Bars, hotels and home games rooms want a video game that two seated people can share, and that serves as a drinks table when nobody is playing. This product is a cocktail arcade table: a mains-powered game table with a picture facing up, and controls for two players who sit opposite each other.

Each player needs an eight-way stick, four action buttons and two start buttons. Credit and test buttons go on the outside of the cabinet. People will lean on the table, put drinks on it, pull at the sticks and lift it by its top. Staff must be able to reach the controls without tools. A failed monitor must be replaceable with any standard one. Operators own JAMMA test leads, so the game electronics must use that connector.

| Item | Target or limit |
|---|---|
| Volume | 200 a year |
| Works cost | at most US$1,200 |
| Overall, without cord | at most 1,100 x 650 mm |
| Height of the table surface | 680 to 850 mm |
| Mass | at most 55 kg; two people lift it by the top |
| Picture | at least 480 mm diagonal |
| Monitor mount | VESA 100 mm, M4 |
| Leaning load | 300 N down, anywhere on the table surface |
| Pull on a stick | 150 N, any horizontal direction, no damage or tipping |
| Stability | 800 N down on any ledge without tipping (IEC 62368-1) |
| Stick | 2 to 6 N at the hand; 7 to 14 mm of travel each way |
| Game connector | JAMMA edge, 2 x 28 ways at 3.96 mm, key at way 7 |
| Supply | 120 V, 60 Hz, detachable cord |
| Duty | 12 hours a day in rooms up to 35 °C |
| Spills | a drink spilt on the table surface stays off the screen |
| Access to controls | no tools |

The designer's answer:

**Where the players sit**

The footprint decides this first. A control pod needs about 193 mm of depth for a stick and two rows of buttons. On the long sides, two pods and a 520 mm cabinet would measure 520 + 2 x 193 = 906 mm, against a limit of 650. So the pods go on the ends. The table is then 966 mm long, and 563 mm wide over the glass clips. The screen lies lengthways, and each player sees a tall picture.

A 21.5 inch monitor shows 477 x 268 mm, a diagonal of 547 mm. The walls end at 731 mm. With an 18 mm top, 2 mm of squeezed foam and 10 mm of glass, the surface is at 761 mm.

**Board thickness and mass**

The cabinet and pods use about 2.5 m² of board. In 18 mm MDF at 13.5 kg/m² that is 34 kg. The glass adds 11.3 kg, the monitor 4 kg and the rest about 4 kg, so I expect about 53.5 kg. With 25 mm board the total would be about 67 kg, over the limit. With 12 mm, the 6.5 mm bolt holes in the board edges would have only 2.75 mm of wood on each side. So it is 18 mm. MDF also serves the cost aim: it routs cleanly and takes paint, and red PVC T-moulding tapped into a 1.6 mm groove covers the outer edges of the top, sides, cheeks and decks.

The table weighs 525 N and stands on the sides' edging, while a pod reaches 483 mm from the middle. Straight sides with rounded lower corners would be flat out to 263 mm, and 525 x 263 / 220 = 628 N on a pod would tip the table, against the 800 N it must bear. Ballast would need about 15 kg and break the mass limit. So each side widens at the bottom into two feet, cut from the same board and flat out to 310 mm. The table then tips at 525 x 310 / 173 = 941 N.

At 200 tables a year a CNC router makes the panels without special tooling. Housings and openings are routed from one face, inside corners keep a cutter's radius, and housings are 5 mm deep. The end panels enter the sides on 9 mm tongues, which keeps the housings 7 mm clear of the trim groove. Glued pine blocks stiffen the corners, screwed from inside so that no head shows.

**Glass over the notches**

Each player looks down at the controls through a notch in the top, 324 mm wide and 87 mm deep. I could notch the glass too, but cut-outs in toughened glass cost money and weaken it. A plain rounded rectangle bridges both notches. It leaves 34 mm between the glass and the top of the stick's ball.

The worst place to lean is the middle of the glass's end. Suppose the glass spans the 427 mm between the end clips, and only the 87 mm strip over the notch works. In 6 mm glass, 300 N would then give 61 MPa, about half of what toughened glass bears. But the 800 N of the stability test would give 800 x 427 / 4 / (87 x 6² / 6) = 164 MPa, more than it bears. So the glass is 10 mm thick, which brings the two down to 22 and 59 MPa.

Six bent steel clips hold the glass, screwed from below under the top's overhang. A foam seal runs round the screen window.

Screws down through the top would lie under the glass, which would have to come off first. Instead, two galvanised steel angles are screwed under the top, and three M6 bolts through each side hold them. With six bolts out, the top lifts away with its glass.

**Screen, air and service**

A VESA monitor is held by its back, so it stands on an MDF carrier bolted between the end panels, with its face 1 mm below the top. Two 160 x 200 mm windows in the carrier open 43% of the monitor's back to the air. Air enters through slots in the floor, which stands 76 mm up, and leaves through eight slots in one side, the top row level with the screen. I leave out a fan.

That same side has a 340 x 400 mm service opening. Its lid has four thumb screws, as staff must reach the credit and test buttons without tools. Through it one also reaches the supply, speaker, monitor screws and game board. A hand must not reach the mains parts there, so a guard covers the inlet's back, the mains wires and the supply's mains terminals. It is hot-folded from 2 mm PVC sheet, and two screws hold it to the floor, so only a tool opens it.

The supply gives 5 V for the game board and 12 V for the 24 W monitor. A fused IEC inlet with a switch takes the detachable cord.

**A deck that lifts out**

Each pod is two cheeks, a front strip and a tray, glued together and bolted to the end panel. The deck rests on two pine cleats with 0.75 mm of play to each cheek. Two thumb screws through the cheeks hold it. They turn into cross dowels, because MDF edges do not hold repeated screwing.

The buttons are bought 28 mm units, fourteen in all: four action and two start buttons for each player, and the credit and test buttons on the outside of the cabinet, in the same side as the inlet.

**The stick**

A bought stick would fit the same screw pattern, 85 x 40 mm. I design my own to set its effort and travel, and so that any single piece can be replaced.

A steel shaft tilts in a ball pivot. Below the pivot, a spring presses a flanged stop flat against the base, and tilting the shaft rocks the stop on its rim. The spring has 1 mm wire, a 13 mm mean diameter and four coils, so about 1.16 N/mm. Fitted 10 mm short, it gives 11.6 N. The stop's rim is at 9 mm radius and the ball is 54 mm up, so movement starts at 11.6 x 9 / 54 = 1.9 N from the spring alone. With friction and switches I estimate 2.5 to 5 N.

A square gate stops the tilt at 9°, which is 54 x sin 9° = 8.4 mm at the ball, and about 12 mm on the diagonals. A round gate would hold the diagonals to 9° too, where each switch gets only about 0.7 of the movement.

At 400 sticks a year, moulds for the pivot, stop and actuator would not pay, so they are turned from acetal bar. The gate and dust washer are laser-cut sheet. The base, with its ball seat and eight switch posts, would take long to machine, so it alone is moulded, in glass-filled nylon.

**Order of assembly**

Trim goes on first, and the game board onto its side while that lies flat. Floor and carrier go between the end panels, then the sides close the box. Pods are bolted on while the top is open. Inlet, supply, speaker, harness and mains guard follow, then the monitor from above, the top, the glass and its clips. Each deck is built on the bench, wired, laid in and screwed. The hatch lid goes on last.

**Check against the brief**

- Size: met, 966 x 563 mm. Surface height: met, 761 mm; the clips reach 764.5.
- Mass: to be weighed. I estimate 53.5 kg, which leaves only 1.5 kg for what the monitor and the JAMMA picture still need. Lifting by the top: to be tested at the rail screws.
- Picture and mount: met, 547 mm and VESA 100. Missed for replacement by any standard monitor: a new one must be at most 44 mm deep, run on 12 V and take VGA. The carrier must sit lower, by how much has to be worked out, with spacers behind shallower monitors, and monitors with their own supply need a 120 V outlet inside.
- Leaning load: met by calculation for the glass, 22 MPa of the 120 MPa or so that it bears. Whether the top sags its 1 mm onto the monitor has to be tested. The table tips at 525 x 310 / 103 = 1,580 N on the glass's end.
- Stick pull: to be tested at the base's posts and the gate's screws. By calculation the table tips at about 194 N, and the shaft's thread relief sees 243 MPa at 150 N, where C45 yields at 340 MPa or more. Tightening the ball adds to that, so the shaft goes into the test too.
- Stability: met by calculation. The table tips at 941 N on a pod's edge, and 800 N over a notch gives 59 MPa in the glass. The tipping sum rests on an estimated mass, so the pods and the glass must both be tested at 800 N.
- Stick effort: to be tested. Travel: met, 8.4 to 12 mm.
- JAMMA: met for 5 V power, controls and sound, with 54 contacts and the key; the harness also brings 12 V to way 6. Missed for the picture, which leaves by a VGA lead, so another JAMMA board would show nothing. The board must send its picture through the edge, and a converter, still to be costed, must turn it into VGA and HDMI.
- Supply: met, with a 120 V supply unit and a cord that unplugs at the inlet. Heat over 12 hours: to be tested.
- Spills: to be tested at the window seal. The stick's dust washer does not keep liquid out of a pod, so a gaiter round the shaft or drain holes in the tray must be worked out before release.
- Access: met, with two thumb screws a deck for the players' controls, and four in the hatch for the credit and test buttons.
- Cost: not costed. Parts and labour still have to be priced against the US$1,200. MDF, uncut glass, turned small parts and a standard monitor serve it.

Two comforts suffer from the low surface, and both stay open. The pods' undersides are 534 mm up, so a 450 mm chair leaves only 84 mm and players sit with their knees either side of the pod. And 34 mm over the ball means gripping it from the side. The brief allows a surface at 850 mm, so taller walls and higher pods have to be worked out within the mass limit, and tried by seated players.

**The monitor and the JAMMA picture are still open**

The model that follows doesn't yet have the lower carrier with its spacers and outlet, or the picture through the edge with its converter. Without them it misses the brief.

design.py (build123d, millimetres) builds the pieces and their assembly, and ends with product, the parts list, where each made piece names the folder of its shop programs. Its other words: bodies: what moves as one, the first standing still; joins: how the copies of a body hold; joints: a tree, each at 0 in the pose drawn; holds_by: the pair that keeps a setting, or hand, or load; lifts_off: kept on by its weight, or free to be pulled out; stops: copies that meet at the end of a range; couples: gears, screws, belts and cables; followers: pushed along until they touch; springs: their two ends; cables: drawn only; order: each copy with the way it comes from, and how far; show: about six seconds of the product at work; carries: the load of its use; yearly: how many are made in a year; spec: the ratings, loads, sizes and flows of such a product; turn: leaves its place by turning. Part 1 of 2:

FILE: design.py
"""Two-sided cocktail arcade table. Player 1 sits at -x; the inlet is in the side at -y."""
from math import cos, radians, sin, sqrt, tan

from build123d import *


# Boards, trim and fixings. Every board is modelled flat, with the face that is worked on top.
T = 18
HOUSING_W, HOUSING_DEEP, HOUSING_R = T + 0.2, 5, 7.5
TONGUE = T / 2  # on the end panels and the hatch; it keeps the sides' housings clear of the trim groove
SMALL_R = 3.5  # inside corners
TRIM_W, TRIM_T, TRIM_R = 19, 2, 1.8  # pared flush on the top and the decks
GROOVE_W, GROOVE_DEEP = 1.6, 10  # for 3/4 inch T-moulding
SPINE_DEEP, BARB_W, BARB_L = 9, 2.1, 3
PILOT_D, FINE_PILOT_D, PILOT_DEEP, SCREW_HOLE = 2.5, 2, 15, 4
BOLT_HOLE, BOLT_DEEP = 6.5, 40  # M6 connector bolts
DOWEL_D, DOWEL_L, DOWEL_BACK = 10, 14, 25  # M6 cross dowels
VENT_W, VENT_L, VENT_PITCH = 8, 120, 18

# Cabinet
WALL_TOP = 731
SIDE_X, SIDE_Y, SIDE_R = 298, 260, 35
FOOT_X, FOOT_TOP, FOOT_R = 326, 50, 16  # the sides widen into feet, flat out to 310, so that a load on a pod does not tip the table
END_X, END_BOTTOM = 290, 64
IN_X, IN_Y = END_X - T, SIDE_Y - T
FLOOR_Z = END_BOTTOM + 12
OPENING_W, OPENING_H, OPENING_Z = 200, 60, 602  # into the pod
BLOCK, BLOCK_L, BLOCK_SCREW, BLOCK_Z = 38, 100, 15, (200, 560)
BLOCK_PILOT_D, BLOCK_HOLE, BLOCK_SINK = 2.8, 4.5, 8.5
SIDE_VENT_X, SIDE_VENT_L, SIDE_VENT_ROWS = 78, 100, 4  # the top row is level with the screen
HATCH, HATCH_Z, HATCH_LAP, HATCH_R, HATCH_PLAY, HATCH_BOLTS = (340, 400), 340, 36, 16, 0.5, 300  # service opening in the vent side
INSERT_D, INSERT_L, INSERT_HOLE = 10, 13, 8  # M6 screw-in inserts for wood
RAIL_BOLTS, RAIL_BOLT_Z = (-156, 0, 156), 706
RAIL_BOLT_HOLE = 8  # leaves the top room to settle on the walls
SIDE_BUTTONS = [(119, 185), (70, 185)]  # credit and test; x as seen from inside the cabinet
INLET_AT, INLET_BODY, INLET_SCREW = (-197, 169), (27, 47), 33.5  # IEC 60320 C14 module, screws 67 apart
INLET_CUT = (29, 49)
LOOM_D, LOOM_WALL, LOOM_SCREW = 6, 1.2, 12  # cable clamps
POD_LOOM_AT, MAINS_LOOM_AT = (0, 520), (175, -150)
SIDE_LOOMS_AT = [(-40, 260), (90, 590), (-110, 520)]  # the board's supply, the VGA lead, the screen's supply

# Top and glass
TOP_X, TOP_Y, TOP_R = 413, 278, 88
NOTCH_X, NOTCH_Y, NOTCH_R, LIP_R = 326, 162, 52, 23
WINDOW = (482, 274)
GLASS_T = 10
FOAM_T, FOAM_SQUEEZE, SEAL_W = 3, 1, 6  # the seal round the window keeps spilt drinks out
PAD_BACK, PAD_LAP, PAD_L = 2, 9, 18  # sponge channel inside each clip
GLASS_Z = WALL_TOP + T + FOAM_T - FOAM_SQUEEZE
CLIP_T, CLIP_W, CLIP_LIP, CLIP_ANGLE = 1.52, 20, 12, 15
CLIP_FOOT, CLIP_SCREW, CLIP_HOLE = 19, 14, 3.4  # the screws lie under the top's overhang
CLIP_GAP = T + GLASS_T + 2 * (FOAM_T - FOAM_SQUEEZE)
RAIL_T, RAIL_L, RAIL_FLANGE, RAIL_WEB = 1.9, 520, 32, 38
RAIL_SCREWS, RAIL_SCREW_IN, RAIL_SLOT, CLINCH_D = (-245, -215, -80, 80, 215, 245), 22, 7, 8.7  # the slots set the rails to the sides

# Screen, supply, speaker and game board
CARRIER_BOLT_Y, CARRIER_BOLT_Z = 110, 678
CARRIER_W, CARRIER_WINDOW, CARRIER_WINDOW_X = 280, (160, 200), 150  # the windows let air to the screen's back
VESA, VESA_HOLE = 100, 4.5  # VESA 100, M4
PICTURE = (477, 268)  # 21.5 inch
LCD, LCD_PANE, LCD_BEZEL = (500, 296, 43), (487, 278, 5), 1
SUPPLY, SUPPLY_AT, SUPPLY_SCREW, SUPPLY_FOOT = (129, 98, 38), (130, -30), 72, 1.5
SPEAKER_AT, SPEAKER_SCREWS, GRILLE = (-120, 0), 82, (50, 80, 88, 80, 50)
GUARD_AT, GUARD_T, GUARD_W, GUARD_L, GUARD_H = (175, -161), 2, 83, 161, 104  # over the inlet's back and the mains wires
GUARD_FOOT, GUARD_SCREW, GUARD_NOTCH = 14, 49.5, (46, 14, 15)  # the notch straddles the supply's terminal block
FLOOR_VENT_AT = (130, 130)
PCB, PCB_T, PCB_HOLES, PCB_HOLE, PCB_AT, SPACER = (140, 90), 1.6, (128, 78), 3.2, (0, 400), 8
WAYS, WAY_PITCH, KEY_WAY, KEY_W = 28, 3.96, 7, 2  # JAMMA edge, 2 x 28 ways with a key slot
EDGE_W, EDGE_L = 113.5, 12
VGA_AT, VGA_SCREWS = (30, 40), 25  # DE-15 socket
COMPUTER_AT, COMPUTER_HOLES, COMPUTER_HOLE = (-25, 22), (58, 23), 2.75  # Raspberry Pi Zero pattern

# Deck sizes run from its front edge toward the cabinet, and to the player's right.
POD_X, POD_Y, POD_BOTTOM = 483, 175, 536
POD_IN = POD_Y - T
DECK_Z, SLOPE, DECK_L = 645, 7, 191
DECK_PLAY = 0.75  # to each cheek: the deck lifts out past the cheeks' trim
CLEAT, CLEAT_X, CLEAT_SCREWS = (140, 25, 18), 108, (-40, 40)  # the deck lies on two cleats
CHEEK_RISE, CHEEK_NECK, CHEEK_R, CHEEK_COVE = 7, 34, 16, 32
STRIP_X = 464
TRAY_Z = POD_BOTTOM + GROOVE_DEEP + 7  # its housing keeps clear of the trim groove
POD_BOLT_Z = (585, 656)
DECK_BOLT = 96
DECK_BOLT_DEEP = 34  # stops short of the nearest button's hole
BUTTON_HOLE, STROKE = 28, 3
FIRE_BUTTONS = [(71, -6), (90, 27), (99, 65), (92, 103)]
START_BUTTONS = [(141, -16), (141, 23)]
STICK_AT = (90, -73)

# Joystick, measured from the centre of its pivot
BALL_D, BALL_Z, BALL_SEAT = 35, 54, 16.5
STUD_D, STUD_L, RELIEF_D, RELIEF_L, BALL_DEEP = 6, 12, 4.7, 2, 14  # M6
SHAFT_D = 9.52  # 3/8 inch bright bar
WASHER_D, WASHER_HOLE, WASHER_T = 45, 10.2, 1.5  # it slides over the deck with the shaft
WASHER_LIFT = 0.25
PIVOT_DEEP, PIVOT_R, PIVOT_TOP, PIVOT_FOOT, THROW = 10, 8, 4, 5.5, 9  # pivot and spring stop run in grease
BORE, STEM_D, STEM_END = 8, 7.9, 48
SLOT_W, SLOT_DEEP = 1.6, 1.6  # a screwdriver holds the shaft here while the ball is tightened
RING_D, RING_OUT, RING_T, RING_GROOVE = 6, 12, 0.7, 0.75  # DIN 6799 groove
BASE, BASE_T, BASE_SCREWS, BOSS_D = (96, 72), 4, (85, 40), 21  # the screw pattern of Japanese-style arcade sticks
POST_D, POST_HOLE, ROOT_R, DRAFT, SEAT_PLAY, THROAT = 6.5, 2.5, 1, 1, 0.1, (7.3, 4.6)
BASE_Z = T - PIVOT_DEEP + BASE_T
STOP_D, STOP_T, STOP_L, HUB_D = 18, 2.5, 10, 11
SPRING_D, WIRE_D, SPRING_L, SPRING_FREE, COILS = 14, 1, 14, 24, 4
ACTUATOR_D, ACTUATOR_T, ACTUATOR_HUB, NECK_D, NECK_L = 20, 6.5, 3, 14, 8
ACTUATOR_Z = BASE_Z + STOP_T + SPRING_L
RING_Z = ACTUATOR_Z + ACTUATOR_T + NECK_L
SWITCH, SWITCH_Z, SWITCH_HOLES = (28, 16, 10.3), 27, [(-11.1, 2.8), (11.1, 13.1)]  # V3 microswitch
LEVER_PIN, LEVER_ANGLE, LEVER_L, LEVER_T, PLUNGER_X = (-11, -1), 18, 22, 0.4, 6  # a V3 trips 7 to 14 degrees in
LEVER_OUT = 15.5  # at full throw a lever lies here, flat along its switch, on the diagonals too
LEVER_ARM = (LEVER_OUT * cos(radians(LEVER_ANGLE)) - (ACTUATOR_D + LEVER_T) / 2) / sin(radians(LEVER_ANGLE))
GATE, GATE_T, GATE_OPENING, GATE_HOLE = 70, 3, 27, 3.4

UP, DOWN = (Align.CENTER, Align.CENTER, Align.MIN), (Align.CENTER, Align.CENTER, Align.MAX)
FLIP = Rot(X=180)
BOTH = [Location(), Rot(Z=180)]


def grid(x, y, centre=(0, 0)):
    return [(centre[0] + i * x / 2, centre[1] + j * y / 2) for i in (-1, 1) for j in (-1, 1)]


def deck_height(x):
    """Height of the deck's face at a distance x from the table's middle."""
    return DECK_Z + (POD_X - x) * tan(radians(SLOPE))


def rounded(corners):
    """A face through corners (x, y, radius), listed anticlockwise."""
    with BuildSketch(mode=Mode.PRIVATE) as sketch:
        Polygon(*[c[:2] for c in corners], align=None)
        for x, y, radius in corners:
            if radius:
                fillet(sketch.vertices().sort_by_distance((x, y, 0))[0], radius)
    return sketch.face()


def turned(*profile):
    """A solid of revolution about z from points (radius, z)."""
    with BuildPart(mode=Mode.PRIVATE) as part:
        with BuildSketch(Plane.XZ):
            Polygon(*profile, align=None)
        revolve()
    return part.part


def trimmed_edge(outline, bare=lambda middle: False):
    """The run of an outline that takes trim."""
    return Wire([e for e in outline.outer_wire().edges() if not bare(e @ 0.5)])


def along_edge(outline, path, section):
    """A section swept round a board's edge; its x points out of the board."""
    start, heading = path @ 0, path % 0
    out = heading.cross(Vector(0, 0, 1))
    out = -out if outline.is_inside(start + heading + out) else out
    plane = Plane(start + Vector(0, 0, T / 2), x_dir=out, z_dir=heading)
    return Solid.sweep(plane * section, path.moved(Pos(Z=T / 2)))


def groove(outline, path):
    return along_edge(outline, path, rectangle(-GROOVE_DEEP, -GROOVE_W / 2, 1, GROOVE_W / 2))


def make_trim(outline, path, width):
    side = [(TRIM_T, width / 2, TRIM_R), (0, width / 2, 0), (0, GROOVE_W / 2, 0),
            (BARB_L - SPINE_DEEP, GROOVE_W / 2, 0), (BARB_L - SPINE_DEEP, BARB_W / 2, 0), (-SPINE_DEEP, GROOVE_W / 2, 0)]
    return along_edge(outline, path, rounded(side + [(x, -y, r) for x, y, r in reversed(side)]))


def drill(holes):
    """Drills (diameter, depth, points) into the worked face of the board that is being built."""
    for diameter, depth, points in holes:
        with Locations(*[(x, y, T) for x, y in points]):
            Hole(diameter / 2, depth)


def drill_edges(mouths, depth=BOLT_DEEP):
    """Holes into a board's edges; each mouth's z points out of the board."""
    with Locations(*mouths):
        Cylinder(BOLT_HOLE / 2, depth, align=DOWN, mode=Mode.SUBTRACT)


def clamp_screws(*clamps):
    return [(x + LOOM_SCREW, y) for x, y in clamps]


def mouth(x, y, out):
    return Plane((x, y, T / 2), x_dir=(0, 0, 1), z_dir=(*out, 0)).location


def dowel_holes(mouths):
    return DOWEL_D, DOWEL_L, [tuple((m * Pos(Z=-DOWEL_BACK)).position)[:2] for m in mouths]


def rectangle(x0, y0, x1, y1, radius=0):
    return rounded([(x0, y0, radius), (x1, y0, radius), (x1, y1, radius), (x0, y1, radius)])


def opening(centre, width, height, radius):
    return rectangle(centre[0] - width / 2, centre[1] - height / 2, centre[0] + width / 2, centre[1] + height / 2, radius)


def vents(centre, lengths=(VENT_L,) * 5):
    with BuildSketch(mode=Mode.PRIVATE) as slots:
        for k, length in enumerate(lengths):
            with Locations((centre[0], centre[1] + (k - (len(lengths) - 1) / 2) * VENT_PITCH)):
                SlotOverall(length, VENT_W)
    return list(slots.faces())


def cut_through(faces):
    for face in faces:
        extrude(face, amount=T, dir=(0, 0, 1), mode=Mode.SUBTRACT)


def cut_housings(*faces):
    for face in faces:
        extrude(face.moved(Pos(Z=T)), amount=HOUSING_DEEP, dir=(0, 0, -1), mode=Mode.SUBTRACT)


# ---- Cabinet ----

SIDE_HALF = [(FOOT_X, TRIM_T, FOOT_R), (FOOT_X, FOOT_TOP, FOOT_R), (SIDE_X, FOOT_TOP + FOOT_X - SIDE_X, SIDE_R), (SIDE_X, WALL_TOP, 0)]
SIDE_OUTLINE = rounded(SIDE_HALF + [(-x, y, r) for x, y, r in reversed(SIDE_HALF)])
SIDE_EDGE = trimmed_edge(SIDE_OUTLINE, lambda p: p.Y > WALL_TOP - 1)
SIDE_HOLES = [(RAIL_BOLT_HOLE, T, [(x, RAIL_BOLT_Z) for x in RAIL_BOLTS]),
              (BLOCK_PILOT_D, PILOT_DEEP, [(i * (IN_X - BLOCK / 2), z + i * BLOCK_SCREW) for i in (-1, 1) for z in BLOCK_Z])]
INLET_SIDE_HOLES = SIDE_HOLES + [(FINE_PILOT_D, T, [(INLET_AT[0], INLET_AT[1] + i * INLET_SCREW) for i in (-1, 1)]), (FINE_PILOT_D, PILOT_DEEP, grid(*PCB_HOLES, PCB_AT)),
                                 (PILOT_D, PILOT_DEEP, clamp_screws(*SIDE_LOOMS_AT)), (BUTTON_HOLE, T, SIDE_BUTTONS)]
HATCH_POINTS = grid(HATCH[0] + HATCH_LAP, HATCH_BOLTS, (0, HATCH_Z))
VENT_SIDE_HOLES = [(INSERT_HOLE, T, HATCH_POINTS), *SIDE_HOLES]
INLET_SIDE_CUTS = [opening(INLET_AT, *INLET_CUT, SMALL_R)]
SIDE_VENTS = [slot for i in (-1, 1) for slot in vents((i * SIDE_VENT_X, RAIL_BOLT_Z - (SIDE_VENT_ROWS - 1) * VENT_PITCH / 2), [SIDE_VENT_L] * SIDE_VENT_ROWS)]
HATCH_OPENING = opening((0, HATCH_Z), *HATCH, HOUSING_R)
TONGUE_W = TONGUE + HOUSING_W - T
TONGUE_HOUSINGS = [opening((i * (IN_X + TONGUE - TONGUE_W / 2), (END_BOTTOM + WALL_TOP) / 2), TONGUE_W, WALL_TOP - END_BOTTOM + 2 * SMALL_R, SMALL_R) for i in (-1, 1)]
FLOOR_HOUSING = rectangle(-IN_X - TONGUE, FLOOR_Z, IN_X + TONGUE, FLOOR_Z + HOUSING_W)


def make_side(cuts, holes):
    with BuildPart() as side:
        extrude(SIDE_OUTLINE, amount=T)
        add(groove(SIDE_OUTLINE, SIDE_EDGE), mode=Mode.SUBTRACT)
        cut_housings(*TONGUE_HOUSINGS, FLOOR_HOUSING)
        cut_through(cuts)
        drill(holes)
    return side.part


def make_inlet_side():
    return make_side(INLET_SIDE_CUTS, INLET_SIDE_HOLES)


def make_vent_side():
    return make_side(SIDE_VENTS + [HATCH_OPENING], VENT_SIDE_HOLES)


HATCH_OUTLINE = opening((0, HATCH_Z), HATCH[0] + 2 * HATCH_LAP, HATCH[1] + 2 * HATCH_LAP, HATCH_R)
HATCH_PLUG = opening((0, HATCH_Z), HATCH[0] - 2 * HATCH_PLAY, HATCH[1] - 2 * HATCH_PLAY, HOUSING_R)
HATCH_HOLES = [(BOLT_HOLE, T, HATCH_POINTS)]


def make_hatch():
    """Its rim laps over the side, and its middle sits in the opening."""
    with BuildPart() as hatch:
        extrude(HATCH_OUTLINE, amount=TONGUE)
        extrude(HATCH_PLUG, amount=T)
        drill(HATCH_HOLES)
    return hatch.part


END_OUTLINE = rectangle(-IN_Y - HOUSING_DEEP, END_BOTTOM, IN_Y + HOUSING_DEEP, WALL_TOP)
END_HOUSINGS = [rectangle(-SIDE_Y, FLOOR_Z, SIDE_Y, FLOOR_Z + HOUSING_W),
                opening((0, CARRIER_BOLT_Z + (HOUSING_W - T) / 2), CARRIER_W + 2 * HOUSING_R, HOUSING_W, HOUSING_R)]
END_CUTS = [opening((0, OPENING_Z), OPENING_W, OPENING_H, HOUSING_R)]
END_HOLES = [(BOLT_HOLE, T, [(i * (POD_Y - T / 2), z) for i in (-1, 1) for z in POD_BOLT_Z] + [(i * CARRIER_BOLT_Y, CARRIER_BOLT_Z) for i in (-1, 1)]),
             (BLOCK_PILOT_D, PILOT_DEEP, [(i * (IN_Y - BLOCK / 2), z + i * BLOCK_SCREW) for i in (-1, 1) for z in BLOCK_Z]),
             (PILOT_D, PILOT_DEEP, clamp_screws(POD_LOOM_AT))]


def make_end_panel():
    with BuildPart() as end:
        extrude(END_OUTLINE, amount=T)
        with Locations(*[(i * (IN_Y + HOUSING_DEEP / 2), WALL_TOP / 2) for i in (-1, 1)]):
            Box(HOUSING_DEEP, WALL_TOP, T - TONGUE, align=UP, mode=Mode.SUBTRACT)
        cut_housings(*END_HOUSINGS)
        cut_through(END_CUTS)
        drill(END_HOLES)
    return end.part


FLOOR_OUTLINE = rectangle(-IN_X - HOUSING_DEEP, -IN_Y - HOUSING_DEEP, IN_X + HOUSING_DEEP, IN_Y + HOUSING_DEEP)
SUPPLY_HOLES = [(SUPPLY_AT[0] + i * SUPPLY_SCREW, SUPPLY_AT[1]) for i in (-1, 1)]
SPEAKER_HOLES = grid(SPEAKER_SCREWS, SPEAKER_SCREWS, SPEAKER_AT)
GUARD_HOLES = [(GUARD_AT[0] + i * GUARD_SCREW, GUARD_AT[1]) for i in (-1, 1)]
FLOOR_HOLES = [(PILOT_D, PILOT_DEEP, SUPPLY_HOLES + SPEAKER_HOLES + GUARD_HOLES + clamp_screws(MAINS_LOOM_AT))]
FLOOR_CUTS = vents(FLOOR_VENT_AT) + vents(SPEAKER_AT, GRILLE)


def make_floor():
    with BuildPart() as floor:
        extrude(FLOOR_OUTLINE, amount=T)
        cut_through(FLOOR_CUTS)
        drill(FLOOR_HOLES)
    return floor.part


def make_mains_guard():
    """Folded from sheet: two walls with feet, and an end turned down before the supply; it is open toward the inlet."""
    t, w, h, end = GUARD_T, GUARD_W / 2, GUARD_H, GUARD_L / 2
    half = [(w - t, h - t, t), (w - t, 0, 2 * t), (w + GUARD_FOOT, 0, 0), (w + GUARD_FOOT, t, 0), (w, t, t), (w, h, 2 * t)]
    with BuildPart() as guard:
        with BuildSketch(Plane.XZ.offset(end)):
            add(rounded(half + [(-x, z, r) for x, z, r in reversed(half)]))
        extrude(amount=2 * t - GUARD_L)
        with BuildSketch(Plane.YZ):
            add(rounded([(end - 3 * t, h - t, 0), (end - t, h - t, t), (end - t, 1, 0), (end, 1, 0), (end, h, 2 * t), (end - 3 * t, h, 0)]))
        extrude(amount=w - 2 * t, both=True)
        with Locations((-w - GUARD_FOOT, end, 0)):
            Box(*GUARD_NOTCH, align=(Align.MIN, Align.MAX, Align.MIN), mode=Mode.SUBTRACT)
        with Locations(*[(i * GUARD_SCREW, 0, t) for i in (-1, 1)]):
            Hole(SCREW_HOLE / 2, t)
    return guard.part


BLOCK_MOUTHS = [Plane((BLOCK / 2, 0, -BLOCK_SCREW), z_dir=(1, 0, 0)).location, Plane((0, BLOCK / 2, BLOCK_SCREW), z_dir=(0, 1, 0)).location]


def make_corner_block():
    with BuildPart() as block:
        Box(BLOCK, BLOCK, BLOCK_L)
        with Locations(*BLOCK_MOUTHS):
            CounterSinkHole(BLOCK_HOLE / 2, BLOCK_SINK / 2, BLOCK, 90)
    return block.part


CARRIER_X = IN_X + HOUSING_DEEP
CARRIER_OUTLINE = rectangle(-CARRIER_X, -CARRIER_W / 2, CARRIER_X, CARRIER_W / 2)
CARRIER_MOUTHS = [mouth(x, y, (x / CARRIER_X, 0)) for x, y in grid(2 * CARRIER_X, 2 * CARRIER_BOLT_Y)]
CARRIER_HOLES = [(VESA_HOLE, T, grid(VESA, VESA)), dowel_holes(CARRIER_MOUTHS)]
CARRIER_CUTS = [opening((i * CARRIER_WINDOW_X, 0), *CARRIER_WINDOW, HOUSING_R) for i in (-1, 1)]


def make_screen_carrier():
    with BuildPart() as carrier:
        extrude(CARRIER_OUTLINE, amount=T)
        cut_through(CARRIER_CUTS)
        drill(CARRIER_HOLES)
        drill_edges(CARRIER_MOUTHS)
    return carrier.part


# ---- Top ----

TOP_END = [(TOP_X, -TOP_Y, TOP_R), (TOP_X, -NOTCH_Y, LIP_R), (NOTCH_X, -NOTCH_Y, NOTCH_R), (NOTCH_X, NOTCH_Y, NOTCH_R), (TOP_X, NOTCH_Y, LIP_R), (TOP_X, TOP_Y, TOP_R)]
TOP_OUTLINE = rounded(TOP_END + [(-x, -y, r) for x, y, r in TOP_END])
TOP_EDGE = trimmed_edge(TOP_OUTLINE)
TOP_CUTS = [opening((0, 0), *WINDOW, SMALL_R)]

CLIP_SEATS = [half * seat for half in BOTH for seat in (  # on the trim's face, x outward
    Rot(Z=90) * Pos(X=TOP_Y + TRIM_T),
    *[Pos(TOP_X - TOP_R, i * (TOP_Y - TOP_R)) * Rot(Z=i * CLIP_ANGLE) * Pos(X=TOP_R + TRIM_T) for i in (-1, 1)])]
TOP_HOLES = [(FINE_PILOT_D, PILOT_DEEP, [tuple((seat * Pos(X=-CLIP_SCREW)).position)[:2] for seat in CLIP_SEATS]),
             (PILOT_D, PILOT_DEEP, [(x, i * (IN_Y - RAIL_SCREW_IN)) for i in (-1, 1) for x in RAIL_SCREWS])]


def make_top():
    with BuildPart() as top:
        extrude(TOP_OUTLINE, amount=T)
        add(groove(TOP_OUTLINE, TOP_EDGE), mode=Mode.SUBTRACT)
        cut_through(TOP_CUTS)
        drill(TOP_HOLES)
    return top.part


def make_glass():
    with BuildPart() as glass:
        with BuildSketch():
            RectangleRounded(2 * (TOP_X + TRIM_T - PAD_BACK), 2 * (TOP_Y + TRIM_T - PAD_BACK), TOP_R + TRIM_T - PAD_BACK)
        extrude(amount=GLASS_T)
        chamfer(glass.edges().filter_by(Plane.XY), 0.8)
    return glass.part


def make_glass_clip():
    """The web stands on the trim's face, the foot lies under the top."""
    t, h = CLIP_T, CLIP_GAP
    with BuildPart() as clip:
        with BuildSketch(Plane.XZ):
            add(rounded([(-CLIP_FOOT, -t, 0), (t, -t, 2 * t), (t, h + t, 2 * t), (-CLIP_LIP, h + t, 0),
                         (-CLIP_LIP, h, 0), (0, h, t), (0, 0, t), (-CLIP_FOOT, 0, 0)]))
        extrude(amount=CLIP_W / 2, both=True)
        with Locations((-CLIP_SCREW, 0, 0)):
            Hole(CLIP_HOLE / 2, t)
    return clip.part


def make_top_rail():
    """An angle in the corner between the top (z = 0) and a side (y = 0)."""
    t = RAIL_T
    with BuildPart() as rail:
        with BuildSketch(Plane.YZ):
            add(rounded([(0, -RAIL_WEB, 0), (t, -RAIL_WEB, 0), (t, -t, t), (RAIL_FLANGE, -t, 0), (RAIL_FLANGE, 0, 0), (0, 0, 2 * t)]))
        extrude(amount=RAIL_L / 2, both=True)
        with BuildSketch(), Locations(*[(x, RAIL_SCREW_IN) for x in RAIL_SCREWS]):
            SlotOverall(RAIL_SLOT, SCREW_HOLE, rotation=90)
        extrude(amount=-t, mode=Mode.SUBTRACT)
        with Locations(*[Pos(x, 0, RAIL_BOLT_Z - WALL_TOP) * Rot(X=90) for x in RAIL_BOLTS]):
            Hole(CLINCH_D / 2, t)
        with BuildSketch(Plane.XZ), Locations(*[(i * SIDE_VENT_X, RAIL_BOLT_Z - WALL_TOP) for i in (-1, 1)]):
            SlotOverall(SIDE_VENT_L, VENT_W)
        extrude(amount=-t, mode=Mode.SUBTRACT)
    return rail.part


# ---- Pods ----

def cheek_top(x):
    return -x, deck_height(x) + CHEEK_RISE

CHEEK_OUTLINE = rounded([(TRIM_T - POD_X, POD_BOTTOM, CHEEK_R), (-END_X, POD_BOTTOM, 0), (-END_X, WALL_TOP, 0), (-END_X - CHEEK_NECK, WALL_TOP, 0),
                         (*cheek_top(END_X + CHEEK_NECK), CHEEK_COVE), (*cheek_top(POD_X - TRIM_T), CHEEK_R)])
CHEEK_EDGE = trimmed_edge(CHEEK_OUTLINE, lambda p: p.Y > WALL_TOP - 1 or p.X > -END_X - 1)
CHEEK_MOUTHS = [mouth(-END_X, z, (1, 0)) for z in POD_BOLT_Z]
DECK_SECTION = Pos(-POD_X, DECK_Z) * Rot(Z=SLOPE)  # the deck's face, seen on the cheek
CHEEK_HOLES = [(BOLT_HOLE, T, [tuple((DECK_SECTION * Pos(DECK_BOLT, -T / 2)).position)[:2]]), dowel_holes(CHEEK_MOUTHS),
               (BLOCK_PILOT_D, PILOT_DEEP, [tuple((DECK_SECTION * Pos(CLEAT_X + x, -T - CLEAT[1] / 2)).position)[:2] for x in CLEAT_SCREWS])]
STRIP_BACK, STRIP_TOP = STRIP_X - HOUSING_W, int(deck_height(STRIP_X) - HOUSING_W / cos(radians(SLOPE)))
CHEEK_HOUSING = rounded([  # for the front strip and the tray; it runs out at the back and below
    (-STRIP_X, POD_BOTTOM - T, 0), (-STRIP_BACK, POD_BOTTOM - T, 0), (-STRIP_BACK, TRAY_Z, 0), (-IN_X, TRAY_Z, 0), (-IN_X, TRAY_Z + HOUSING_W, 0),
    (-STRIP_BACK, TRAY_Z + HOUSING_W, 0), (-STRIP_BACK, STRIP_TOP + HOUSING_R, HOUSING_R), (-STRIP_X, STRIP_TOP + HOUSING_R, HOUSING_R)])


def make_left_cheek():
    with BuildPart() as cheek:
        extrude(CHEEK_OUTLINE, amount=T)
        add(groove(CHEEK_OUTLINE, CHEEK_EDGE), mode=Mode.SUBTRACT)
        cut_housings(CHEEK_HOUSING)
        drill(CHEEK_HOLES)
        drill_edges(CHEEK_MOUTHS)
    return cheek.part


def make_right_cheek():
    return mirror(make_left_cheek(), Plane.YZ)


CLEAT_MOUTHS = [Pos(x, 0, CLEAT[2]) for x in CLEAT_SCREWS]


def make_deck_cleat():
    with BuildPart() as cleat:
        Box(*CLEAT, align=UP)
        with Locations(*CLEAT_MOUTHS):
            CounterSinkHole(BLOCK_HOLE / 2, BLOCK_SINK / 2, CLEAT[2], 90)
    return cleat.part


DECK_Y = POD_IN - DECK_PLAY
DECK_OUTLINE = rectangle(TRIM_T, -DECK_Y, DECK_L, DECK_Y)
DECK_EDGE = trimmed_edge(DECK_OUTLINE, lambda p: p.X > TRIM_T + 1)
DECK_MOUTHS = [mouth(DECK_BOLT, i * DECK_Y, (0, i)) for i in (-1, 1)]
DECK_HOLES = [(PILOT_D, PILOT_DEEP, grid(*BASE_SCREWS, STICK_AT)), dowel_holes(DECK_MOUTHS), (BUTTON_HOLE, T, [STICK_AT] + FIRE_BUTTONS + START_BUTTONS)]


def make_deck():
    with BuildPart() as deck:
        extrude(DECK_OUTLINE, amount=T)
        add(groove(DECK_OUTLINE, DECK_EDGE), mode=Mode.SUBTRACT)
        drill(DECK_HOLES)
        drill_edges(DECK_MOUTHS, DECK_BOLT_DEEP)
    return deck.part


POD_HOUSED = POD_IN + HOUSING_DEEP
STRIP_OUTLINE = rectangle(-POD_HOUSED, POD_BOTTOM, POD_HOUSED, STRIP_TOP)
TRAY_OUTLINE = rectangle(T - STRIP_X, -POD_HOUSED, -END_X, POD_HOUSED)


def make_front_strip():
    with BuildPart() as strip:
        extrude(STRIP_OUTLINE, amount=T)
    return strip.part


def make_pod_tray():
    with BuildPart() as tray:
        extrude(TRAY_OUTLINE, amount=T)
    return tray.part


# ---- Joystick ----

LEVER_SEATS = [Rot(Z=90 * k) * Pos(-LEVER_ARM, LEVER_OUT, -SWITCH_Z - SWITCH[2] / 2) * Rot(Z=-LEVER_ANGLE) for k in range(4)]
LEVER_TO_SWITCH = Rot(Z=LEVER_ANGLE) * Pos(-LEVER_PIN[0], -LEVER_PIN[1])
POSTS = [tuple((seat * LEVER_TO_SWITCH * Pos(hole)).position)[:2] for seat in LEVER_SEATS for hole in SWITCH_HOLES]
GATE_Z = SWITCH_Z + SWITCH[2] + GATE_T
SHOULDER_Z = BALL_Z - BALL_SEAT


def make_stick_shaft():
    r, s, g, m, n = SHAFT_D / 2, STEM_D / 2, RING_D / 2, STUD_D / 2, RELIEF_D / 2
    stud_end, ring_end = SHOULDER_Z + STUD_L, RING_Z + RING_GROOVE
    with BuildPart() as shaft:
        with BuildSketch(Plane.XZ):
            Polygon((0, -STEM_END), (s - 0.5, -STEM_END), (s, 0.5 - STEM_END), (s, -ring_end), (g, -ring_end), (g, -RING_Z), (s, -RING_Z),
                    (s, PIVOT_TOP), (r, PIVOT_TOP), (r, SHOULDER_Z), (n, SHOULDER_Z), (n, SHOULDER_Z + RELIEF_L), (m, SHOULDER_Z + RELIEF_L),
                    (m, stud_end - m + n), (n, stud_end), (0, stud_end), align=None)
        revolve()
        with Locations((0, 0, -STEM_END)):
            Box(STEM_D, SLOT_W, SLOT_DEEP, align=UP, mode=Mode.SUBTRACT)
    return shaft.part


def make_pivot():
    with BuildPart() as pivot:
        Sphere(PIVOT_R)
        split(bisect_by=Plane.XY.offset(-PIVOT_FOOT))
        split(bisect_by=Plane.XY.offset(PIVOT_TOP), keep=Keep.BOTTOM)
        Hole(BORE / 2)
    return pivot.part


def make_stick_base():
    with BuildPart() as base:
        with BuildSketch(Plane.XY.offset(-BASE_Z)):
            RectangleRounded(*BASE, 6)
            with Locations(*grid(*BASE_SCREWS)):
                Circle(SCREW_HOLE / 2, mode=Mode.SUBTRACT)
        extrude(amount=BASE_T)
        with BuildSketch(Plane.XY.offset(-BASE_Z)):
            Circle(BOSS_D / 2)
        extrude(amount=BASE_Z, taper=DRAFT)
        fillet(base.edges(Select.NEW), ROOT_R)
        Sphere(PIVOT_R + SEAT_PLAY, mode=Mode.SUBTRACT)
        Cone(*THROAT, BASE_Z, align=DOWN, mode=Mode.SUBTRACT)
        with BuildSketch(Plane.XY.offset(-BASE_Z)), Locations(*POSTS):
            Circle(POST_D / 2)
        extrude(amount=BASE_Z - SWITCH_Z, taper=DRAFT)
        fillet(base.edges(Select.LAST).group_by(Axis.Z)[-1], ROOT_R)
        with BuildSketch(Plane.XY.offset(-SWITCH_Z)), Locations(*POSTS):
            Circle(POST_HOLE / 2)
        extrude(amount=SWITCH_Z - BASE_Z + BASE_T, taper=0.6, mode=Mode.SUBTRACT)
    return base.part


def make_spring_stop():
    with BuildPart() as stop:
        Cylinder(STOP_D / 2, STOP_T, align=DOWN)
        Cylinder(HUB_D / 2, STOP_L, align=DOWN)
        Hole(BORE / 2)
    return stop.part


def make_stick_spring():
    with BuildPart() as spring:
        Cylinder(SPRING_D / 2, SPRING_L, align=UP)
        Hole(SPRING_D / 2 - WIRE_D)
    return spring.part


def make_actuator():
    with BuildPart() as actuator:
        Cylinder(HUB_D / 2, ACTUATOR_HUB, align=UP)
        Cylinder(ACTUATOR_D / 2, ACTUATOR_T, align=DOWN)
        Cylinder(NECK_D / 2, ACTUATOR_T + NECK_L, align=DOWN)
        Hole(BORE / 2)
    return actuator.part


def make_gate():
    with BuildPart() as gate:
        with BuildSketch():
            RectangleRounded(GATE, GATE, 6)
            RectangleRounded(GATE_OPENING, GATE_OPENING, NECK_D / 2 - 1, mode=Mode.SUBTRACT)
            with Locations(*POSTS):
                Circle(GATE_HOLE / 2, mode=Mode.SUBTRACT)
        extrude(amount=GATE_T)
    return gate.part


def make_ring(outside, bore, height):
    with BuildPart() as ring:
        Cylinder(outside / 2, height, align=UP)
        Hole(bore / 2)
    return ring.part


def make_dust_washer():
    return make_ring(WASHER_D, WASHER_HOLE, WASHER_T)


# ---- Game board ----

def way_x(way):
    return (way - (WAYS + 1) / 2) * WAY_PITCH


EDGE_Y = -PCB[1] / 2 - EDGE_L
PCB_OUTLINE = rounded([
    (-PCB[0] / 2, -PCB[1] / 2, 3), (-EDGE_W / 2, -PCB[1] / 2, 1), (-EDGE_W / 2, EDGE_Y, 0),
    (way_x(KEY_WAY) - KEY_W / 2, EDGE_Y, 0), (way_x(KEY_WAY) - KEY_W / 2, EDGE_Y + 10, 0.8), (way_x(KEY_WAY) + KEY_W / 2, EDGE_Y + 10, 0.8), (way_x(KEY_WAY) + KEY_W / 2, EDGE_Y, 0),
    (EDGE_W / 2, EDGE_Y, 0), (EDGE_W / 2, -PCB[1] / 2, 1), (PCB[0] / 2, -PCB[1] / 2, 3), (PCB[0] / 2, PCB[1] / 2, 3), (-PCB[0] / 2, PCB[1] / 2, 3)])


def make_game_board():
    with BuildPart() as board:
        extrude(PCB_OUTLINE, amount=PCB_T)
        with Locations(*grid(*PCB_HOLES), *[(VGA_AT[0] + i * VGA_SCREWS / 2, VGA_AT[1]) for i in (-1, 1)]):
            Hole(PCB_HOLE / 2)
        with Locations(*grid(*COMPUTER_HOLES, COMPUTER_AT)):
            Hole(COMPUTER_HOLE / 2)
    return board.part


# ---- Bought parts ----

BUTTON_TABS, BUTTON_TAB_Z = (-7, 7), -54  # common and normally open
SWITCH_TABS, SWITCH_TAB_Y = (-6, 6), SWITCH[1] + 7  # common and normally open
SOCKET_Y, ROCKER_Y, INLET_FACE = -13, 14, 6
INLET_TABS, INLET_TAB_Z = (-7, 7, 0), -36  # switched and fused live, neutral, earth
TERMINALS = {name: (9.5 * (3 - k), -SUPPLY[1] / 2 - 7, 14) for k, name in enumerate(("L", "N", "PE", "COM1", "12V", "COM2", "5V"))}
SPEAKER_TABS = [(38, y, 24) for y in (-6, 6)]
LCD_VGA, LCD_DC = (VGA_AT[0], LCD[1] / 2 + 6, 14), [(x, LCD[1] / 2 + 6, 14) for x in (-84, -79)]
LUG_Y, LUG_ROWS = EDGE_Y - 14, (PCB_T / 2 + 2.5, PCB_T / 2 - 2.5)  # parts side and solder side
PLUG_L, C13, C14, C14_DEEP = 54, (23, 15.5), (24, 16), 17  # IEC 60320 C13 plug in its C14 socket
C14_PINS, PIN = [(-7, -2, 12), (7, -2, 12), (0, 2, 15)], (2, 4)  # place and length of each
GRIP = 0.06


def make_ball_top():
    with BuildPart() as ball:
        Sphere(BALL_D / 2)
        split(bisect_by=Plane.XY.offset(-BALL_SEAT))
        with Locations(Pos(Z=-BALL_SEAT) * FLIP):
            Hole(STUD_D / 2, BALL_DEEP)
    return ball.part


def make_button_body():
    with BuildPart() as body:
        with BuildSketch(Plane.XZ):
            add(rounded([(0, -30, 0), (13.8, -30, 0), (13.8, 0, 0), (16.5, 0, 0), (16.5, 4.5, 3.5), (11.2, 4.5, 0),
                         (11.2, -10, 0), (12.4, -10, 0), (12.4, -12 - STROKE, 0), (0, -12 - STROKE, 0)]))
        revolve()
        with Locations((0, 0, -30)):
            Box(25, 10, 16, align=DOWN)
        with Locations(*[(x, 0, BUTTON_TAB_Z) for x in BUTTON_TABS]):
            Box(0.8, 4.8, 8, align=UP)
    return body.part


def make_button_plunger():
    with BuildPart() as plunger:
        with BuildSketch(Plane.XZ):
            add(rounded([(0, -12, 0), (12.2, -12, 0), (12.2, -10, 0), (11, -10, 0), (11, 8.5, 1), (0, 8.5, 0)]))
            with Locations((0, 37)):
                Circle(30, mode=Mode.SUBTRACT)
        revolve()
    return plunger.part


def make_button_nut():
    with BuildPart() as nut:
        with BuildSketch():
            RegularPolygon(17.5, 8)
            Circle(13.8, mode=Mode.SUBTRACT)
        extrude(amount=7)
    return nut.part


def make_microswitch():
    with BuildPart() as switch:
        with BuildSketch():
            with Locations((0, SWITCH[1] / 2)):
                RectangleRounded(*SWITCH[:2], 2)
            with Locations(*SWITCH_HOLES):
                Circle(1.55, mode=Mode.SUBTRACT)
        extrude(amount=SWITCH[2] / 2, both=True)
        with Locations(*[(*LEVER_PIN, z) for z in (-3, 3)]):
            Box(3, 4, 1.6)
        with Locations(*[(x, SWITCH_TAB_Y - 4, 0) for x in SWITCH_TABS]):
            Box(0.8, 8, 4.8)
        with Locations(LEVER_PIN):
            Cylinder(0.5, 6)
    return switch.part


def make_switch_lever():
    with BuildPart() as lever:
        with Locations((LEVER_L / 2, 0, 0)):
            Box(LEVER_L, LEVER_T, 4)
        with Locations((PLUNGER_X, 1.3, 0)):
            Box(2.4, 2.6, 4)  # the plunger, which sinks into the switch, is drawn on its lever
        Cylinder(0.9, 4)
        Hole(0.55)
    return lever.part


def coupler(width, height):
    """The six-sided face of an IEC 60320 coupler; its earth pin is toward +y."""
    side = [(width / 2, -height / 2, 1.5), (width / 2, height / 2 - 4.5, 0), (width / 2 - 4.5, height / 2, 0)]
    return rounded(side + [(-x, y, r) for x, y, r in reversed(side)])


def make_inlet():
    with BuildPart() as inlet:
        with BuildSketch():
            RectangleRounded(32, 78, 7)
        extrude(amount=INLET_FACE)
        fillet(inlet.edges().group_by(Axis.Z)[-1], 1.5)
        with BuildSketch():
            RectangleRounded(*INLET_BODY, 0.5)
        extrude(amount=INLET_TAB_Z + 8)
        with Locations(*[(x, SOCKET_Y, INLET_TAB_Z) for x in INLET_TABS]):
            Box(0.8, 4.8, 8, align=UP)
        extrude(Pos(0, SOCKET_Y, INLET_FACE) * coupler(*C14), amount=-C14_DEEP, mode=Mode.SUBTRACT)
        for x, y, length in C14_PINS:
            with Locations((x, SOCKET_Y + y, INLET_FACE - C14_DEEP)):
                Box(*PIN, length, align=UP)
        with Locations((0, 1, INLET_FACE)):
            Box(23, 6, 0.8, align=UP)
        with Locations((0, ROCKER_Y, INLET_FACE)):
            Box(13, 18, 9, align=DOWN, mode=Mode.SUBTRACT)
        with Locations((0, ROCKER_Y, INLET_FACE - 2)):
            Cylinder(1, 14, rotation=(0, 90, 0))
        with Locations(*[(0, i * INLET_SCREW, INLET_FACE - 1) for i in (-1, 1)]):
            CounterSinkHole(1.6, 3, INLET_FACE, 90)
            Cylinder(3, 1, align=UP, mode=Mode.SUBTRACT)
    return inlet.part


def make_rocker():
    with BuildPart() as rocker:
        with BuildSketch(Plane.YZ):
            Polygon((-7.5, -2), (0, -4), (7.5, -4), (7.5, 2.5), (0, 3), (-7, 5.5), align=None)
            Circle(1.05, mode=Mode.SUBTRACT)
        extrude(amount=6.3, both=True)
    return rocker.part


def make_cord_plug():
    with BuildPart() as plug:
        for z, width, height in ((0, 25, 19), (14, 25, 19), (30, 15, 14)):
            with BuildSketch(Plane.XY.offset(z)):
                RectangleRounded(width, height, 4)
        loft(ruled=True)
        extrude(coupler(*C13), amount=-C14_DEEP)
        with Locations(*[(x, y, -1) for x, y, _ in C14_PINS]):
            Box(PIN[0] - GRIP, PIN[1] - GRIP, C14_DEEP, align=DOWN, mode=Mode.SUBTRACT)
        with Locations((0, 0, 30)):
            Box(19, 17, 3, align=UP)
            Cone(5.5, 4, PLUG_L - 30, align=UP)
        for k in range(3):
            with Locations((0, 0, 37 + 6 * k)):
                Cylinder(6.5 - k / 2, 3, align=UP)
    return plug.part


def make_wall_plug():
    with BuildPart() as plug:
        Box(30, 24, 22, align=UP)
        fillet(plug.edges().filter_by(Axis.X), 5)
        with Locations(*[(23, y, 14) for y in (-6.35, 6.35)]):
            Box(16, 1.5, 6.35)
        with Locations((24, 0, 4.5)):
            Cylinder(2.4, 19, rotation=(0, 90, 0))
    return plug.part


def make_lcd_case():
    with BuildPart() as case:
        Box(*LCD, align=UP)
        with Locations((0, 0, LCD[2])):
            Box(*PICTURE, LCD_BEZEL, align=DOWN, mode=Mode.SUBTRACT)
        with Locations((0, 0, LCD[2] - LCD_BEZEL)):
            Box(LCD_PANE[0] + 4, LCD_PANE[1] + 4, LCD_PANE[2], align=DOWN, mode=Mode.SUBTRACT)
        with Locations(*grid(VESA, VESA)):
            Cylinder(2, 10, align=UP, mode=Mode.SUBTRACT)
        with Locations((LCD_VGA[0], LCD_VGA[1] - 3, LCD_VGA[2])):
            Box(31, 6, 12)
        with Locations(*[(x, y - 3, z) for x, y, z in LCD_DC]):
            Box(4, 6, 6)
    return case.part


def make_lcd_screen():
    with BuildPart() as screen:
        Box(*LCD_PANE, align=DOWN)
    return screen.part


def make_supply():
    with BuildPart() as supply:
        Box(*SUPPLY, align=UP)
        Box(2 * SUPPLY_SCREW + 12, 20, SUPPLY_FOOT, align=UP)
        with Locations(*[(i * SUPPLY_SCREW, 0) for i in (-1, 1)]):
            Hole(SCREW_HOLE / 2)
        with Locations((0, -SUPPLY[1] / 2 - 7, 0)):
            Box(68, 14, 12, align=UP)
        with Locations(*TERMINALS.values()):
            Cylinder(3, 2, align=DOWN)
    return supply.part


def make_speaker():
    with BuildPart() as speaker:
        with BuildSketch():
            RectangleRounded(102, 102, 12)
            with Locations(*grid(SPEAKER_SCREWS, SPEAKER_SCREWS)):
                Circle(SCREW_HOLE / 2, mode=Mode.SUBTRACT)
        extrude(amount=2)
        Cone(49, 24, 26, align=UP)
        Cylinder(30, 44, align=UP)
        Cone(46, 14, 20, align=UP, mode=Mode.SUBTRACT)
        with Locations(*[(x - 6, y, z) for x, y, z in SPEAKER_TABS]):
            Box(12, 4.8, 0.8)
    return speaker.part

def make_edge_socket():
    with BuildPart() as socket:
        with Locations((0, EDGE_Y, PCB_T / 2)):
            Box(EDGE_W + 8, 16, 9.5)
        with Locations((0, EDGE_Y + 4, PCB_T / 2)):
            Box(EDGE_W - GRIP, 8, PCB_T - GRIP, mode=Mode.SUBTRACT)
        with Locations((way_x(KEY_WAY), EDGE_Y + 4, PCB_T / 2)):
            Box(KEY_W - 0.6, 8, PCB_T)  # the key: it goes on one way round only
        with Locations(*[(way_x(way), LUG_Y + 3, z) for way in range(1, WAYS + 1) for z in LUG_ROWS]):
            Box(2, 6, 0.5)
    return socket.part


def make_loom_clamp():
    with BuildPart() as clamp:
        with BuildSketch(Plane.XZ):
            Rectangle(LOOM_SCREW + 6, 2 * LOOM_WALL, align=Align.MIN)
            with Locations((0, LOOM_D / 2 + LOOM_WALL)):
                Circle(LOOM_D / 2 + LOOM_WALL)
                Circle(LOOM_D / 2, mode=Mode.SUBTRACT)
        extrude(amount=5, both=True)
        with Locations((LOOM_SCREW, 0)):
            Hole(SCREW_HOLE / 2)
    return clamp.part


def make_wood_screw(d, length):
    return turned((0, -length), (d / 20, -length), (d / 2, 1.2 * d - length), (d / 2, -d / 2), (d, 0), (0, 0))


def make_pan_screw(d, length, tip):
    r, h = 0.95 * d, 0.8 * d
    return turned((0, -length), (d / 2 - tip / 2, -length), (d / 2, tip - length), (d / 2, 0), (r, 0), (r, 0.6 * h), (0.7 * r, h), (0, h))


def make_connector_bolt(length):
    with BuildPart() as bolt:
        with BuildSketch(Plane.XZ):
            add(rounded([(0, -length, 0), (3, -length, 0), (3, 0, 0), (7, 0, 0), (7, 3, 2), (2.5, 4, 0), (0, 4, 0)]))
        revolve()
        with BuildSketch(Plane.XY.offset(4)):
            RegularPolygon(2, 6, major_radius=False)
        extrude(amount=-3, mode=Mode.SUBTRACT)
    return bolt.part


def make_thumb_screw(length):
    with BuildPart() as screw:
        with BuildSketch(Plane.XZ):
            add(rounded([(0, -length, 0), (3, -length, 0), (3, 0, 0), (7, 0, 0), (7, 2, 0.5), (5, 2, 0), (5, 3, 0), (6, 3, 0), (6, 7, 1), (0, 7, 0)]))
        revolve()
    return screw.part


def make_cross_dowel():
    """Its thread runs along z; its slotted end looks along +x."""
    with BuildPart() as dowel:
        with Locations(((T - DOWEL_L) / 2, 0, 0)):
            Cylinder(DOWEL_D / 2 - 0.05, DOWEL_L, rotation=(0, 90, 0))
        Hole(3)
    return dowel.part


def make_clinch_nut():
    return turned((3, -0.9), (CLINCH_D / 2, -0.9), (CLINCH_D / 2, 0), (5.5, 0), (5.5, 4), (3, 4))


def make_wood_insert():
    r = INSERT_D / 2
    return turned((3, -INSERT_L), (r, -INSERT_L), (r, 0), (r + 1, 0), (r + 1, 1), (3, 1))


def make_clip_screw():
    with BuildPart() as screw:
        add(make_pan_screw(3, 16, 2.4))
        with BuildSketch(Plane.XY.offset(2.4)):
            RegularPolygon(1.25, 6, major_radius=False)
        extrude(amount=-1.6, mode=Mode.SUBTRACT)
    return screw.part


def make_e_ring():
    with BuildPart() as ring:
        add(make_ring(RING_OUT, RING_D, RING_T))
        with Locations((RING_OUT / 2, 0, 0)):
            Box(RING_OUT, 5.3, 2, mode=Mode.SUBTRACT)
    return ring.part

def make_glass_cushion():
    """Drawn free: the glass spreads its slot, and the clip squeezes its legs."""
    slot, mouth_x = GLASS_T - FOAM_SQUEEZE, -PAD_BACK - PAD_LAP
    half = slot / 2 + FOAM_T
    with BuildPart() as cushion:
        with BuildSketch(Plane.XZ):
            add(rounded([(mouth_x, -half, 0), (0, -half, CLIP_T), (0, half, CLIP_T), (mouth_x, half, 0)]))
            with Locations((mouth_x, 0)):
                Rectangle(2 * PAD_LAP, slot, mode=Mode.SUBTRACT)
        extrude(amount=PAD_L / 2, both=True)
    return cushion.part


def make_window_seal():
    with BuildPart() as seal:
        with BuildSketch():
            RectangleRounded(WINDOW[0] + 2 * SEAL_W, WINDOW[1] + 2 * SEAL_W, SMALL_R + SEAL_W)
            RectangleRounded(*WINDOW, SMALL_R, mode=Mode.SUBTRACT)
        extrude(amount=FOAM_T)
    return seal.part


# ---- Places ----

def upright(origin, inward):
    """An upright board: its y is height, its worked face looks inward."""
    return Plane(origin, x_dir=Vector(0, 0, 1).cross(Vector(inward)), z_dir=inward).location


SIDES = [half * upright((0, -SIDE_Y, 0), (0, 1, 0)) for half in BOTH]
ENDS = [half * upright((-END_X, 0, 0), (1, 0, 0)) for half in BOTH]
COVER = SIDES[1] * Pos(Z=-TONGUE)
FLOOR, ON_FLOOR = Pos(Z=FLOOR_Z), Pos(Z=FLOOR_Z + T)
TOP = Pos(Z=WALL_TOP + T) * FLIP
BLOCKS = [Pos(-i * (IN_X - BLOCK / 2), -j * (IN_Y - BLOCK / 2), z) * Rot(Z=turn) for z in BLOCK_Z for i, j, turn in ((1, 1, 0), (-1, 1, 90), (-1, -1, 180), (1, -1, 270))]
CARRIER = Pos(Z=CARRIER_BOLT_Z - T / 2)
SCREEN = CARRIER * Pos(Z=T) * Rot(Z=180)
CLIPS = [Pos(Z=WALL_TOP) * seat for seat in CLIP_SEATS]
RAILS = [half * Pos(0, -IN_Y, WALL_TOP) for half in BOTH]
LEFT_CHEEKS = [half * upright((0, POD_Y, 0), (0, -1, 0)) for half in BOTH]
RIGHT_CHEEKS = [half * upright((0, -POD_Y, 0), (0, 1, 0)) for half in BOTH]
DECKS = [half * Pos(-POD_X, 0, DECK_Z) * Rot(Y=-SLOPE) * FLIP for half in BOTH]
CLEATS = [deck * Pos(CLEAT_X, i * POD_IN, T + CLEAT[1] / 2) * Rot(X=i * 90) for deck in DECKS for i in (-1, 1)]
STICKS = [deck * Pos(*STICK_AT, PIVOT_DEEP) * FLIP for deck in DECKS]
LEVERS = [stick * seat for stick in STICKS for seat in LEVER_SEATS]
SWITCHES = [lever * LEVER_TO_SWITCH for lever in LEVERS]
GREEN = [deck * Pos(p) * FLIP for deck in DECKS for p in FIRE_BUTTONS] + [SIDES[0] * Pos(p) * FLIP for p in SIDE_BUTTONS]
WHITE = [deck * Pos(p) * FLIP for deck in DECKS for p in START_BUTTONS]
INLET = SIDES[0] * Pos(INLET_AT) * Rot(Y=180)
ROCKER, PLUG = INLET * Pos(0, ROCKER_Y, INLET_FACE - 2), INLET * Pos(0, SOCKET_Y, INLET_FACE)
WALL_PLUG = Pos(275, -665) * Rot(Z=-40)  # NEMA 5-15
POWER, SPEAKER = ON_FLOOR * Pos(SUPPLY_AT), ON_FLOOR * Pos(SPEAKER_AT)
GUARD = ON_FLOOR * Pos(GUARD_AT)
BOARD = SIDES[0] * Pos(*PCB_AT, T + SPACER)
CLAMPS = [*[end * Pos(*POD_LOOM_AT, T) for end in ENDS], *[SIDES[0] * Pos(*p, T) for p in SIDE_LOOMS_AT], ON_FLOOR * Pos(MAINS_LOOM_AT)]
# Bolted joints, each as the mouth of an edge hole and the thickness that the bolt passes before it
BOLTED = ([(CARRIER * m, T - HOUSING_DEEP) for m in CARRIER_MOUTHS]
          + [(place, T) for left, right in zip(LEFT_CHEEKS, RIGHT_CHEEKS) for z in POD_BOLT_Z for place in (left * mouth(-END_X, z, (1, 0)), right * mouth(END_X, z, (-1, 0)))])
DECK_BOLTED = [(deck * m, T + DECK_PLAY) for deck in DECKS for m in DECK_MOUTHS]

if __name__ == "__main__":
    body, plunger, screw, long_screw = make_button_body(), make_button_plunger(), make_pan_screw(3.5, 16, 2.8), make_pan_screw(2.9, 22, 2.3)

    def copies(piece, places):
        return [place * piece for place in places]

    assembly = Compound(children=[
        SIDES[0] * make_inlet_side(),  # Inlet side-1
        SIDES[1] * make_vent_side(),  # Vent side-1
        *copies(make_trim(SIDE_OUTLINE, SIDE_EDGE, TRIM_W), SIDES),  # Side trim
        COVER * make_hatch(),  # Hatch-1
        *copies(make_wood_insert(), [SIDES[1] * Pos(*p, T) for p in HATCH_POINTS]),  # Hatch insert
        *copies(make_thumb_screw(25), [COVER * Pos(p) * FLIP for p in HATCH_POINTS]),  # Hatch screw
        *copies(make_end_panel(), ENDS),  # End panel
        FLOOR * make_floor(),  # Floor-1
        *copies(make_corner_block(), BLOCKS),  # Corner block
        *copies(make_wood_screw(4, 50), [block * m * Pos(Z=4 - BLOCK_SINK / 2) for m in BLOCK_MOUTHS for block in BLOCKS]),  # Block screw
        CARRIER * make_screen_carrier(),  # Screen carrier-1
        SCREEN * make_lcd_case(),  # LCD case-1
        SCREEN * Pos(Z=LCD[2] - LCD_BEZEL) * make_lcd_screen(),  # LCD screen-1
        *copies(make_ring(9, 4.3, 0.8), [CARRIER * Pos(p) * FLIP for p in grid(VESA, VESA)]),  # VESA washer
        *copies(make_pan_screw(4, 25, 0.5), [CARRIER * Pos(*p, -0.8) * FLIP for p in grid(VESA, VESA)]),  # VESA screw
        TOP * make_top(),  # Top-1
        TOP * make_trim(TOP_OUTLINE, TOP_EDGE, T),  # Top trim-1
        Pos(Z=WALL_TOP + T) * make_window_seal(),  # Window seal-1
        Pos(Z=GLASS_Z) * make_glass(),  # Glass-1
        *copies(make_glass_clip(), CLIPS),  # Glass clip
        *copies(make_glass_cushion(), [Pos(Z=GLASS_Z + GLASS_T / 2) * seat for seat in CLIP_SEATS]),  # Glass cushion
        *copies(make_clip_screw(), [clip * Pos(-CLIP_SCREW, 0, -CLIP_T) * FLIP for clip in CLIPS]),  # Clip screw
        *copies(make_top_rail(), RAILS),  # Top rail
        *copies(screw, [rail * Pos(x, RAIL_SCREW_IN, -RAIL_T) * FLIP for rail in RAILS for x in RAIL_SCREWS]),  # Rail screw
        *copies(make_clinch_nut(), [side * Pos(x, RAIL_BOLT_Z, T + RAIL_T) for side in SIDES for x in RAIL_BOLTS]),  # Rail nut
        *copies(make_connector_bolt(25), [side * Pos(x, RAIL_BOLT_Z) * FLIP for side in SIDES for x in RAIL_BOLTS]),  # Top bolt
        *copies(make_left_cheek(), LEFT_CHEEKS),  # Left cheek
        *copies(make_right_cheek(), RIGHT_CHEEKS),  # Right cheek
